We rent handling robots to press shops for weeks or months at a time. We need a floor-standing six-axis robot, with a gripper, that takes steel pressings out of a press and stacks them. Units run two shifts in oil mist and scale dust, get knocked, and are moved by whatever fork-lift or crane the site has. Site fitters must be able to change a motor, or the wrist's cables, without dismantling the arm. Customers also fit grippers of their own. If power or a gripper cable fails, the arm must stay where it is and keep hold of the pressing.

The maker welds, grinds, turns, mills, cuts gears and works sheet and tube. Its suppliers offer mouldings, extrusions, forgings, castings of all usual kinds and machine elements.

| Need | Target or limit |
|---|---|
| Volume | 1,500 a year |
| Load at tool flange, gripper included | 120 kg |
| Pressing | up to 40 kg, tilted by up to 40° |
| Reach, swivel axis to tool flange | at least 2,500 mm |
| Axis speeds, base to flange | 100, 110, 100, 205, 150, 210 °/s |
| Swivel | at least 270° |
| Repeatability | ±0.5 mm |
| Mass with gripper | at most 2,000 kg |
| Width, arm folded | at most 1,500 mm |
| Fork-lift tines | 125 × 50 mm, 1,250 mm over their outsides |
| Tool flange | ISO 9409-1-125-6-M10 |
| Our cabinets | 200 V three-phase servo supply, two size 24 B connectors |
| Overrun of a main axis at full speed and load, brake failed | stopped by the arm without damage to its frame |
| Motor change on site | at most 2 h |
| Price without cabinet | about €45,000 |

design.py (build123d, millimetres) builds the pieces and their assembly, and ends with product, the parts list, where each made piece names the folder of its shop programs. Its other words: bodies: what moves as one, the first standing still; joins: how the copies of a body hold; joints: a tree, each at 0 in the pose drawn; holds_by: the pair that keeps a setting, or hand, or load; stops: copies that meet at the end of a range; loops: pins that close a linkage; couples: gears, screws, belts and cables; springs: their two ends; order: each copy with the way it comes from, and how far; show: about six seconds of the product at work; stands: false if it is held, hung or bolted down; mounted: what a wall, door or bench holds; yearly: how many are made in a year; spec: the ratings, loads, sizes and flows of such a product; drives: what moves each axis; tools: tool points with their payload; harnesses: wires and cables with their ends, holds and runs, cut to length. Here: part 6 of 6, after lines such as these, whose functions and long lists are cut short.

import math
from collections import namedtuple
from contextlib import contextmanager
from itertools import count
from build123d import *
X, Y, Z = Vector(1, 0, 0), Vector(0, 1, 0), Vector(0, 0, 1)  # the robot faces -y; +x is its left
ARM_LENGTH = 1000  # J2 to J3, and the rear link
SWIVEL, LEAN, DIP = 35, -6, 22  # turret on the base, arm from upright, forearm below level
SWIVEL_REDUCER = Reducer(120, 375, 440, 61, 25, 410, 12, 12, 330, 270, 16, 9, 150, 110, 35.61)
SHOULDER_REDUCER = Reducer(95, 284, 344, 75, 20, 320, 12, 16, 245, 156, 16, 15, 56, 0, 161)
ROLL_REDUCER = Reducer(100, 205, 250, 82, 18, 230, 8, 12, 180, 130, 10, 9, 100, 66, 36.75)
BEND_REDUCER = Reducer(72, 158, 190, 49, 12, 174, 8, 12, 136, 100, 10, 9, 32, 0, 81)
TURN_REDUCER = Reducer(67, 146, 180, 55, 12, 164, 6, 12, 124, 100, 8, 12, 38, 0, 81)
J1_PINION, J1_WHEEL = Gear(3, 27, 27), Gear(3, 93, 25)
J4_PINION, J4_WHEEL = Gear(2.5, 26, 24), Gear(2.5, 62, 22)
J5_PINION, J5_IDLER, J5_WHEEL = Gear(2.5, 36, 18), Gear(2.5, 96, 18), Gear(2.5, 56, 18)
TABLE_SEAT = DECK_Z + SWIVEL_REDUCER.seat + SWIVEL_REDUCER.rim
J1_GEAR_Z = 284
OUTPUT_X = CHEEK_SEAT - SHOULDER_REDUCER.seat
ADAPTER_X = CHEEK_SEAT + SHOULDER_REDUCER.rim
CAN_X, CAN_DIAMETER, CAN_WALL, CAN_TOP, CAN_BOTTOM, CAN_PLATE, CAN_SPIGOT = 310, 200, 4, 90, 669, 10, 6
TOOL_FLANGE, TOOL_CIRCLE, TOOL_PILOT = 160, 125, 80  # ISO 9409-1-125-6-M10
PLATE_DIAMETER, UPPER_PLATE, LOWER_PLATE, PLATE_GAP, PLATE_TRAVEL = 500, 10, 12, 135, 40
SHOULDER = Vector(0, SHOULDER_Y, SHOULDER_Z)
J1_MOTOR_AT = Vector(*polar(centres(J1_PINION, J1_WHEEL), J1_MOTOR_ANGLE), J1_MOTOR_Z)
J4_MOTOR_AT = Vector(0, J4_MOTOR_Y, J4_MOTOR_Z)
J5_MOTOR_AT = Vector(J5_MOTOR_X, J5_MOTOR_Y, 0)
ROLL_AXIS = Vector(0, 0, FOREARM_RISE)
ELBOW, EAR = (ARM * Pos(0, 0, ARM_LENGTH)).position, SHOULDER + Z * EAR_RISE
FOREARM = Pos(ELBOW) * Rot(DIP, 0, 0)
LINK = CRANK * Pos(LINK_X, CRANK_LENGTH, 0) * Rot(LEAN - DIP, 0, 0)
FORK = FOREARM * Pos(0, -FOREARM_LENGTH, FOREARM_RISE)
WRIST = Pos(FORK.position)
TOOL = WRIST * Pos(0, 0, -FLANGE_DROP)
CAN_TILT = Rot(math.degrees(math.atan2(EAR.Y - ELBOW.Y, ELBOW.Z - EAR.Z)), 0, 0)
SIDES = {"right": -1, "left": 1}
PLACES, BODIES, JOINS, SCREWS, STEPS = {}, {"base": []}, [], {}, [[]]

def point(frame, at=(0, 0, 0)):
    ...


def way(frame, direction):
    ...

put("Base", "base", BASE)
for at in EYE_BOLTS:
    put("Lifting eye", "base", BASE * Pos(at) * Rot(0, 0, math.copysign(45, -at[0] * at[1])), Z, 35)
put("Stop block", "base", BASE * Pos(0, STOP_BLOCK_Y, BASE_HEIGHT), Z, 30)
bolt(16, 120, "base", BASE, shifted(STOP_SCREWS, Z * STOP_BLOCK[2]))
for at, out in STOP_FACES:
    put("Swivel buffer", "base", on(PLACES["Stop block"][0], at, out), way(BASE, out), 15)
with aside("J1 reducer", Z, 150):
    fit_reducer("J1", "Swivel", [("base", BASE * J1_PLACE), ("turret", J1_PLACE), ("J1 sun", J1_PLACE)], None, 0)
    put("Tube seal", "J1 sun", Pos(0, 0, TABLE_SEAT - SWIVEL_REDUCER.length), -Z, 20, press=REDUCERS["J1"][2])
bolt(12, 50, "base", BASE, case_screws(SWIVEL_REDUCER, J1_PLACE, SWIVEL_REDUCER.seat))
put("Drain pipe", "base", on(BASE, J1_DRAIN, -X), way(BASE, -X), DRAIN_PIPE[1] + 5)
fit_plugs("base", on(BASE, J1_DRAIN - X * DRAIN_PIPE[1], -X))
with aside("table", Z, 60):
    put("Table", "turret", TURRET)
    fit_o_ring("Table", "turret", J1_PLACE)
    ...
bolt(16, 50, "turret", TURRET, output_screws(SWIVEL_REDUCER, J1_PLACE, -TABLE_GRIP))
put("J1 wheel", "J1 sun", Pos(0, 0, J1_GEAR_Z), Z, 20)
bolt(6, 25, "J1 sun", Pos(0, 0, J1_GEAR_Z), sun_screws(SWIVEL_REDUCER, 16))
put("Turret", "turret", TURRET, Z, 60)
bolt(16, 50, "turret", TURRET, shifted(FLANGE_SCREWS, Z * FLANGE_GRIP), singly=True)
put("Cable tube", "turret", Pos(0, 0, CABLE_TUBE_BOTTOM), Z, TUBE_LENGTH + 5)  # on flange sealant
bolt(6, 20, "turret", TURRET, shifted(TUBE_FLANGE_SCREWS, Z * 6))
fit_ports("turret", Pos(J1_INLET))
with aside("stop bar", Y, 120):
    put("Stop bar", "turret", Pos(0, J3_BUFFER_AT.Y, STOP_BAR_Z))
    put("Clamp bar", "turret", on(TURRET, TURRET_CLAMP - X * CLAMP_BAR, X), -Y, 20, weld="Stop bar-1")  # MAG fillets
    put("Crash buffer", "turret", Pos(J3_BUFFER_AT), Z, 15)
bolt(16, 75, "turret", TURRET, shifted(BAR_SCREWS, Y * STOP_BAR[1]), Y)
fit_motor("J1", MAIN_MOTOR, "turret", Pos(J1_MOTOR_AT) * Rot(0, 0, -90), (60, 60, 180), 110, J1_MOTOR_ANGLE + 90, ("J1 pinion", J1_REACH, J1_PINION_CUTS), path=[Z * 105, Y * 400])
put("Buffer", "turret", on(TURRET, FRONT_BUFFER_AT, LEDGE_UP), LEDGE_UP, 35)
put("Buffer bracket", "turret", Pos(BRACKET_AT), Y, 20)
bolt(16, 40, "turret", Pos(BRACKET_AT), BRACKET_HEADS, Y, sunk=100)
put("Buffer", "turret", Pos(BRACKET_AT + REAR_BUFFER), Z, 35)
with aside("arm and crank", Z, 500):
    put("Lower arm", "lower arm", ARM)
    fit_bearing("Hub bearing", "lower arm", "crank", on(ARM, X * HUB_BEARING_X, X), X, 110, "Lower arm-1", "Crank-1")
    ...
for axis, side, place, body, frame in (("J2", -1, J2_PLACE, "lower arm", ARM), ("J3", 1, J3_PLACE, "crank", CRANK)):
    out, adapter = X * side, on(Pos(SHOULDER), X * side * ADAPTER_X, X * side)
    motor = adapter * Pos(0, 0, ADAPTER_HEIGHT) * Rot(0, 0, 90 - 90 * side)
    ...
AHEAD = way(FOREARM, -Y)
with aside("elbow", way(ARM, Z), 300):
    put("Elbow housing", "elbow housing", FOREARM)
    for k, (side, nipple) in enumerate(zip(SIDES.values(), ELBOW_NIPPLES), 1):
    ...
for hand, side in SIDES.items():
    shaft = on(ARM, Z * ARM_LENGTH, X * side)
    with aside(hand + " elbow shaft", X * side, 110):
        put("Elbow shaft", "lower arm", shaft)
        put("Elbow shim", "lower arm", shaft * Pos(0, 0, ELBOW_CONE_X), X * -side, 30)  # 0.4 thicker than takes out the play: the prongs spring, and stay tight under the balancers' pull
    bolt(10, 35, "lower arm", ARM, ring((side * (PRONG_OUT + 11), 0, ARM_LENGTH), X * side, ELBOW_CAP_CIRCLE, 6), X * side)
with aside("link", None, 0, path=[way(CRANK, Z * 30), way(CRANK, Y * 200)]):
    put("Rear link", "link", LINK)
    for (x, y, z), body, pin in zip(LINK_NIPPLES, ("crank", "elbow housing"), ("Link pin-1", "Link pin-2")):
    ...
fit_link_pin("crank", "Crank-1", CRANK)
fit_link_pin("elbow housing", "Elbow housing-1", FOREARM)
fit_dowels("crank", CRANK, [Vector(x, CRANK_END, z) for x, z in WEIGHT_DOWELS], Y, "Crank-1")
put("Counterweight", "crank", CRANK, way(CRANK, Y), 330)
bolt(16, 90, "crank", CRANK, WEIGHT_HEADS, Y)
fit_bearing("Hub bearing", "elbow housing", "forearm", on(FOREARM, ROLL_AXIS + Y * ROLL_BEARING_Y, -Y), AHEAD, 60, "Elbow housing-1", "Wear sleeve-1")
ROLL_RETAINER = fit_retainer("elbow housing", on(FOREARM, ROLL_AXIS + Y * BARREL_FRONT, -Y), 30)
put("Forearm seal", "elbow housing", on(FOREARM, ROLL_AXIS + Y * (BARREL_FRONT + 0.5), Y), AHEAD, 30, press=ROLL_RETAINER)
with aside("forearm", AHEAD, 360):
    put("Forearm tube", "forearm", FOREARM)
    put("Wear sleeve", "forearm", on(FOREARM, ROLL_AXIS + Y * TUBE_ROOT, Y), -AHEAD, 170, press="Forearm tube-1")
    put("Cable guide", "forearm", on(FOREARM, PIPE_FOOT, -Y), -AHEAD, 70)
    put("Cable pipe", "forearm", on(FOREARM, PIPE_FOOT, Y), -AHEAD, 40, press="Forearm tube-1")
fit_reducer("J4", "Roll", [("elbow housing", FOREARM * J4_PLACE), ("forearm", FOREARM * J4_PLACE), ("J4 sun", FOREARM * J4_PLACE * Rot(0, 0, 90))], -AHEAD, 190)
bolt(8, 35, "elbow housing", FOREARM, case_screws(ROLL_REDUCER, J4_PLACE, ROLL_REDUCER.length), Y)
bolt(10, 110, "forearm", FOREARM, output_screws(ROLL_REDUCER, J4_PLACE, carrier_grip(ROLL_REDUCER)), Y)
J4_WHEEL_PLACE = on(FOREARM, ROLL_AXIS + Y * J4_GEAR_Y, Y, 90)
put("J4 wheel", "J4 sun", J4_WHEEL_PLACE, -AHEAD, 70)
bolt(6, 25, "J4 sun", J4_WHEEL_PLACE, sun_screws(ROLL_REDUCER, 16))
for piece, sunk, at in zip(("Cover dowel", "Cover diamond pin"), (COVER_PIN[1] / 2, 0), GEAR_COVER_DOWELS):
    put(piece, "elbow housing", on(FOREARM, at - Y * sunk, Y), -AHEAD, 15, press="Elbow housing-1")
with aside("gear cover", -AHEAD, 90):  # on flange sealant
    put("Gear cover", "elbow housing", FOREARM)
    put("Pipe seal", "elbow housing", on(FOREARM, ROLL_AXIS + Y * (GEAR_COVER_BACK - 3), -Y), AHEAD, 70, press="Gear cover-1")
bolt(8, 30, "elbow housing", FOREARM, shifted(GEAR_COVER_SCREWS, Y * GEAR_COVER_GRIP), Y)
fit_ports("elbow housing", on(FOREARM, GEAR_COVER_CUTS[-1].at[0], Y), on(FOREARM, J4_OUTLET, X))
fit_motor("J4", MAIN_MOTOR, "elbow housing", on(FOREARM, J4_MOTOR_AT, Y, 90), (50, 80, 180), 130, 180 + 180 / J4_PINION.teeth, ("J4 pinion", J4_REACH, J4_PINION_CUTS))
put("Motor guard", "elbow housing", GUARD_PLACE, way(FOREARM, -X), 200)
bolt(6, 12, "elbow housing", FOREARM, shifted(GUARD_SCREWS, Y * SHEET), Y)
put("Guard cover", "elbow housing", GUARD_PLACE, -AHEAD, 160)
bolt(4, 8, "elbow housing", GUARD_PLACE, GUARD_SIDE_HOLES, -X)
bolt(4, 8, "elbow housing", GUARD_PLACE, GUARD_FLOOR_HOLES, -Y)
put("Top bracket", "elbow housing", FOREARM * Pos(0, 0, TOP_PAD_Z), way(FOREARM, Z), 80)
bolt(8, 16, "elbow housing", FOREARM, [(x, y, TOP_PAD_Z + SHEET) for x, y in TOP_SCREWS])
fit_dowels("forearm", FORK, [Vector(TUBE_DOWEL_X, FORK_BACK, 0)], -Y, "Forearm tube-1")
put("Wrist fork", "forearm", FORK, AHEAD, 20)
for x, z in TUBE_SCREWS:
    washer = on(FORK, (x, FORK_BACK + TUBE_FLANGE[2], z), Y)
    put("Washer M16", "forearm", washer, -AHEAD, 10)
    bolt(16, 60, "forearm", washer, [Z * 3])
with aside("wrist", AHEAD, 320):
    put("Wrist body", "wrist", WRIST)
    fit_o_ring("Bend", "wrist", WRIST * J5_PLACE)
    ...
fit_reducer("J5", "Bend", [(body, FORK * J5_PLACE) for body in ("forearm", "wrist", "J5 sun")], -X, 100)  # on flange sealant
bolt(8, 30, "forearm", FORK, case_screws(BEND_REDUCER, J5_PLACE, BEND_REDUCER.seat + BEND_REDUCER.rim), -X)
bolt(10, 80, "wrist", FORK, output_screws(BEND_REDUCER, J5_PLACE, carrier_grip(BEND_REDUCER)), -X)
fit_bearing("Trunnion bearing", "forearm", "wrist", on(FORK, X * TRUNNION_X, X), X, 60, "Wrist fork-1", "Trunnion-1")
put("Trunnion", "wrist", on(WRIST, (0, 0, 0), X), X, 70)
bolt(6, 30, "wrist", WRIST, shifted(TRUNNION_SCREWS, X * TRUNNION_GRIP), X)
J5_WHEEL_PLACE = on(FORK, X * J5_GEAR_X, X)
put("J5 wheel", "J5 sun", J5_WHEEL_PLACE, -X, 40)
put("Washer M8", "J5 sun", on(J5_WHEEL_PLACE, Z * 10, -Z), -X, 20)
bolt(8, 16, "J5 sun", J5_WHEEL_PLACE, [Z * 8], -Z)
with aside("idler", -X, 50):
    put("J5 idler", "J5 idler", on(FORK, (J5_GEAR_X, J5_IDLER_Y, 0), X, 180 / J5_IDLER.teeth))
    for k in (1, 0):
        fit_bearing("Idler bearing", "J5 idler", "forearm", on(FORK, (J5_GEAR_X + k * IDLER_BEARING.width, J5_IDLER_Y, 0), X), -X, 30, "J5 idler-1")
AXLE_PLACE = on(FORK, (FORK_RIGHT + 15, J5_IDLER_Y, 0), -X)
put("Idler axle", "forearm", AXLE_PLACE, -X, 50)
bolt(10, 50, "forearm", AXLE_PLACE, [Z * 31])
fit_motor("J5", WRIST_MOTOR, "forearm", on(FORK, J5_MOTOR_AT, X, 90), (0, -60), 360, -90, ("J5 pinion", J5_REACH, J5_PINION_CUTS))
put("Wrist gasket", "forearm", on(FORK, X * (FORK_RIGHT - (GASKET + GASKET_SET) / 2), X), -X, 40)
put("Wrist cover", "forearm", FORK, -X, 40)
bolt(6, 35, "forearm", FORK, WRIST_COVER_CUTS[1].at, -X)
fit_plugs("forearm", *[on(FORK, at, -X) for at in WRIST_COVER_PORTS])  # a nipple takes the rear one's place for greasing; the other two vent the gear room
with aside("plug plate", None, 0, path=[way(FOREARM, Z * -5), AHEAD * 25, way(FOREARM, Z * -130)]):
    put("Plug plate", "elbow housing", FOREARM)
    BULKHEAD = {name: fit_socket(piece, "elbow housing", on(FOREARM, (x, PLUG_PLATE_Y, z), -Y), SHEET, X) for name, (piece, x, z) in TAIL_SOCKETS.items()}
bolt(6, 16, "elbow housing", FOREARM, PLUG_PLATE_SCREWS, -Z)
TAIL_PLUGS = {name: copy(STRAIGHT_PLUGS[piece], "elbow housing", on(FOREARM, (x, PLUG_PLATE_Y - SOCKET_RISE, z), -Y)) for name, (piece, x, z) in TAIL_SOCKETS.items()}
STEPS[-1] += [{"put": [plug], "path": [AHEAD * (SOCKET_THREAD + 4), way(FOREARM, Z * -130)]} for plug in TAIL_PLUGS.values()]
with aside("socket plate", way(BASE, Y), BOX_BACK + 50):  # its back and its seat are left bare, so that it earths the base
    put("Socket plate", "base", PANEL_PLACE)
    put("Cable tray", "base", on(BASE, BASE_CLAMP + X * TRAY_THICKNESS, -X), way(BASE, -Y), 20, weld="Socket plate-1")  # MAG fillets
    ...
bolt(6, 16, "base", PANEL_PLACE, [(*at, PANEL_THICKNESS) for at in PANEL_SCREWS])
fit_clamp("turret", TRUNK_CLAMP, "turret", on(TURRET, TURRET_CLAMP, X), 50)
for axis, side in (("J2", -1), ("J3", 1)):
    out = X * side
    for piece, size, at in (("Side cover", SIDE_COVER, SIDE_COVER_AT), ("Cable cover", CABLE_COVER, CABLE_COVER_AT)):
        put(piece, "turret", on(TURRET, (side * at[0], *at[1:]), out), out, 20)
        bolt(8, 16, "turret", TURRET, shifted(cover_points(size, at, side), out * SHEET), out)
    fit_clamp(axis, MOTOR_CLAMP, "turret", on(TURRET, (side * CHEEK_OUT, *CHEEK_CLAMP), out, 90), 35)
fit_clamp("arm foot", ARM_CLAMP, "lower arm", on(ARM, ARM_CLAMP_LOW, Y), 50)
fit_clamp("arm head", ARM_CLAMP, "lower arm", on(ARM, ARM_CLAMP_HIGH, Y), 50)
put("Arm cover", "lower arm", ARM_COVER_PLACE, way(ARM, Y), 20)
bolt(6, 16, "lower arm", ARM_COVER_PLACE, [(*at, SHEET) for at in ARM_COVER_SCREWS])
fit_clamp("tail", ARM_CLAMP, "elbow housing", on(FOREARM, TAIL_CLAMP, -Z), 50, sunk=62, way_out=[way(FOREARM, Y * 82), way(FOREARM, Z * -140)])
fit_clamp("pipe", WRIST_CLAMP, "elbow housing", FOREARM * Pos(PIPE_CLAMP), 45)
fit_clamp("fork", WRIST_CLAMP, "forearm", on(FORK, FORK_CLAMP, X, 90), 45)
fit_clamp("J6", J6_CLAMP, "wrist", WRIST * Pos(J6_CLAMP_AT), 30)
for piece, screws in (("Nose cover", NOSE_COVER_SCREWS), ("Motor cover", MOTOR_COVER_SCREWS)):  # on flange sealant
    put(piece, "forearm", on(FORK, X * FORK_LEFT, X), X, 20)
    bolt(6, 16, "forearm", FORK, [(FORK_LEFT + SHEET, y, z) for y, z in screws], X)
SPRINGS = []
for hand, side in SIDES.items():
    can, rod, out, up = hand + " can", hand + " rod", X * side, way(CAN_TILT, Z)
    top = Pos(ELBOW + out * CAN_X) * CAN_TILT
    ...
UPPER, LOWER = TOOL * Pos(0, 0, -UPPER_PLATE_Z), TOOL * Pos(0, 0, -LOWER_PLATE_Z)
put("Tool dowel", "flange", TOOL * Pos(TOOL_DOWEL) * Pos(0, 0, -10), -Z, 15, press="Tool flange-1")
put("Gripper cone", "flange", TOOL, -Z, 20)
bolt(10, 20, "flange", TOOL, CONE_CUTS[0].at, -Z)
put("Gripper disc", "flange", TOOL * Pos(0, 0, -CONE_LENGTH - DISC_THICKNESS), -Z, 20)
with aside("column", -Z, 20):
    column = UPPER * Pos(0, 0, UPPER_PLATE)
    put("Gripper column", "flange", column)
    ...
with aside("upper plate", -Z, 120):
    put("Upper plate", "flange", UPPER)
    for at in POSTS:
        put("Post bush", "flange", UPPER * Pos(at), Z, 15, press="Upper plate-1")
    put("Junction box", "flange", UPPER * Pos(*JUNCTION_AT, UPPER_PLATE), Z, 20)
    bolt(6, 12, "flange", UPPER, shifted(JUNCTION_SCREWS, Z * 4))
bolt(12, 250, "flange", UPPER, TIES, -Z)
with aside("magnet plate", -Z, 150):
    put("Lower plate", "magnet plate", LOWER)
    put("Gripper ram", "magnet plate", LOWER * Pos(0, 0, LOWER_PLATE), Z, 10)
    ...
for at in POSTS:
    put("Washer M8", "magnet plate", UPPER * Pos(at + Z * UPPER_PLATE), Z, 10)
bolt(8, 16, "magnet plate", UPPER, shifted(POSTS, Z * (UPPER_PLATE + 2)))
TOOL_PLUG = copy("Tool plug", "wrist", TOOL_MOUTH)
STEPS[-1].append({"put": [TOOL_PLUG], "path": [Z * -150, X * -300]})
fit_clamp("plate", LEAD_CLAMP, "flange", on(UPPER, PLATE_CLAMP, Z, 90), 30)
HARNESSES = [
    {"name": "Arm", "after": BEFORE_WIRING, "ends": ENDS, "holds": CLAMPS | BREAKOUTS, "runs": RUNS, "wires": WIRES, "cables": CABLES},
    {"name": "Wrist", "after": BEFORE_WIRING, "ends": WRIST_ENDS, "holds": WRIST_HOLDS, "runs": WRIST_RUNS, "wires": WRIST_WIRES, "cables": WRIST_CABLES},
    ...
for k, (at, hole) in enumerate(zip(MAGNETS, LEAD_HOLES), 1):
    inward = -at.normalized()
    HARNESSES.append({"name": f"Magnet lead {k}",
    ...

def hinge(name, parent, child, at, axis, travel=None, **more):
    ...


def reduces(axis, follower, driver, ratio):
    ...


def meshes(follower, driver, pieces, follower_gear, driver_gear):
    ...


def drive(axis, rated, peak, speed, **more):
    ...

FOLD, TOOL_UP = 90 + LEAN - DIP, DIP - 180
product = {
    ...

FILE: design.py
    "joints": [
        hinge("J1", "base", "turret", (0, 0, TABLE_SEAT), Z, [-150 - SWIVEL, 150 - SWIVEL]),
        hinge("J2", "turret", "lower arm", SHOULDER, X, [-70 - LEAN, 72 - LEAN], after={"J3": FOLD - 50, "J5": TOOL_UP}),
        hinge("J3", "lower arm", "elbow housing", ELBOW, X, [FOLD - 155, FOLD - 20], after={"J2": 35 - LEAN, "J5": TOOL_UP}),
        hinge("J4", "elbow housing", "forearm", point(FOREARM, ROLL_AXIS), AHEAD, [-240, 240]),
        hinge("J5", "forearm", "wrist", WRIST.position, X, [-120 - (90 - DIP), 120 - (90 - DIP)]),
        hinge("J6", "wrist", "flange", TOOL.position, -Z, [-360, 360]),
        hinge("crank", "turret", "crank", SHOULDER + X * OUTPUT_X, X),
        hinge("link", "crank", "link", LINK.position, X),
        *[hinge(hand + " can", "lower arm", hand + " can", ELBOW + X * side * CAN_X, X) for hand, side in SIDES.items()],
        # J2 draws each rod out by 203 at most, to 7.5 kN; the springs are then 308 long
        *[{"name": hand + " rod", "type": "slide", "on": hand + " can", "moves": hand + " rod", "at": EAR + X * side * CAN_X, "axis": way(CAN_TILT, -Z)} for hand, side in SIDES.items()],
        {"name": "cushion", "type": "slide", "on": "flange", "moves": "magnet plate", "at": LOWER.position, "axis": Z, "range": [0, PLATE_TRAVEL], "holds_by": "load"},
        hinge("J1 sun", "turret", "J1 sun", (0, 0, J1_GEAR_Z), Z),
        hinge("J1 rotor", "turret", "J1 rotor", J1_MOTOR_AT, Z),
        hinge("J2 rotor", "turret", "J2 rotor", SHOULDER - X * ADAPTER_X, X),
        hinge("J3 rotor", "turret", "J3 rotor", SHOULDER + X * ADAPTER_X, X),
        hinge("J4 sun", "elbow housing", "J4 sun", J4_WHEEL_PLACE.position, AHEAD),
        hinge("J4 rotor", "elbow housing", "J4 rotor", point(FOREARM, J4_MOTOR_AT), AHEAD),
        hinge("J5 sun", "forearm", "J5 sun", J5_WHEEL_PLACE.position, X),
        hinge("J5 idler", "forearm", "J5 idler", AXLE_PLACE.position, X),
        hinge("J5 rotor", "forearm", "J5 rotor", point(FORK, J5_MOTOR_AT), X),
        hinge("J6 rotor", "wrist", "J6 rotor", WRIST.position, -Z)],
    "loops": [{"between": ["link", "elbow housing"], "at": point(LINK, Z * ARM_LENGTH), "axis": X},
              *[{"between": [hand + " rod", "turret"], "at": EAR + X * side * CAN_X, "axis": X} for hand, side in SIDES.items()]],
    "stops": [{"joint": "cushion", "at": 0, "between": ["Washer M8-2", "Upper plate-1"]}, {"joint": "cushion", "at": PLATE_TRAVEL, "between": ["Guide post-1", "Upper plate-1"]}],

    "couples": [
        reduces("J1", "J1 sun", "J1", SWIVEL_REDUCER.ratio - 1),  # the motor rides on the output, which takes one turn off
        meshes("J1 rotor", "J1 sun", ("J1 pinion", "J1 wheel"), J1_PINION, J1_WHEEL),
        reduces("J2", "J2 rotor", "J2", SHOULDER_REDUCER.ratio),
        reduces("J3", "J3 rotor", "crank", SHOULDER_REDUCER.ratio),
        reduces("J4", "J4 sun", "J4", ROLL_REDUCER.ratio), meshes("J4 rotor", "J4 sun", ("J4 pinion", "J4 wheel"), J4_PINION, J4_WHEEL),
        reduces("J5", "J5 sun", "J5", BEND_REDUCER.ratio), meshes("J5 idler", "J5 sun", ("J5 idler", "J5 wheel"), J5_IDLER, J5_WHEEL),
        meshes("J5 rotor", "J5 idler", ("J5 pinion", "J5 idler"), J5_PINION, J5_IDLER),
        reduces("J6", "J6 rotor", "J6", TURN_REDUCER.ratio)],
    # Each rating is the lesser of the reducer's and the motor's at 85% efficiency, through 119, 161, 161, 88, 126 and 81.
    # With balancers and counterweight, 120 kg asks at most 1,220 N m of J2 and 1,840 of J3. The wrist is rated for 610 N m, 120 kg at 520 from J5:
    # the gripper works hanging; it may be tilted by 45 degrees with a full load, and held level with a pressing of 20 kg
    "drives": [drive("J1", 3000, 7800, 100), drive("J2", 4100, 11000, 110), drive("J3", 4100, 11000, 100, **{"with": "J2"}),
               drive("J4", 980, 2450, 205), drive("J5", 780, 1960, 150), drive("J6", 410, 1030, 210)],
    "tools": [{"on": "Tool flange-1", "at": TOOL.position, "payload_kg": 120}],
    "springs": SPRINGS,
    "order": STEPS[0],
    "harnesses": HARNESSES,
    "show": [{"move": {"J2": 26, "J3": -24, "J5": -2}, "seconds": 1.2}, {"move": {"cushion": 30}, "seconds": 0.3},
             {"move": {"J2": -10, "J3": -22, "J5": 32, "cushion": 0}, "seconds": 1.2},
             {"move": {"J1": -155, "J4": 45, "J5": -20, "J6": 90}, "seconds": 1.8},
             {"move": {"J2": 30, "J3": -30, "J4": 0, "J5": 0, "J6": 120}, "seconds": 1.2},
             {"move": {"J1": 0, "J2": 0, "J3": 0, "J6": 0}, "seconds": 1.8}],
    "stands": False,
    "mounted": ["Base-1"],
    "spec": {"grams": 1730000,  # arm 1,600 kg; fork-lift pockets and gripper estimated at 55 and 75 kg
             "volts": 200,
             "mates": [["Tool flange-1", f"PCD {TOOL_CIRCLE}"]],
             "loads": [{"on": "Tool flange-1", "newtons": 1180, "way": -Z, "at": TOOL.position},
                       *[{"on": f"Pocket tube-{k}", "newtons": 8500, "way": Z, "at": place.position} for k, place in enumerate(PLACES["Pocket tube"], 1)]]},
}
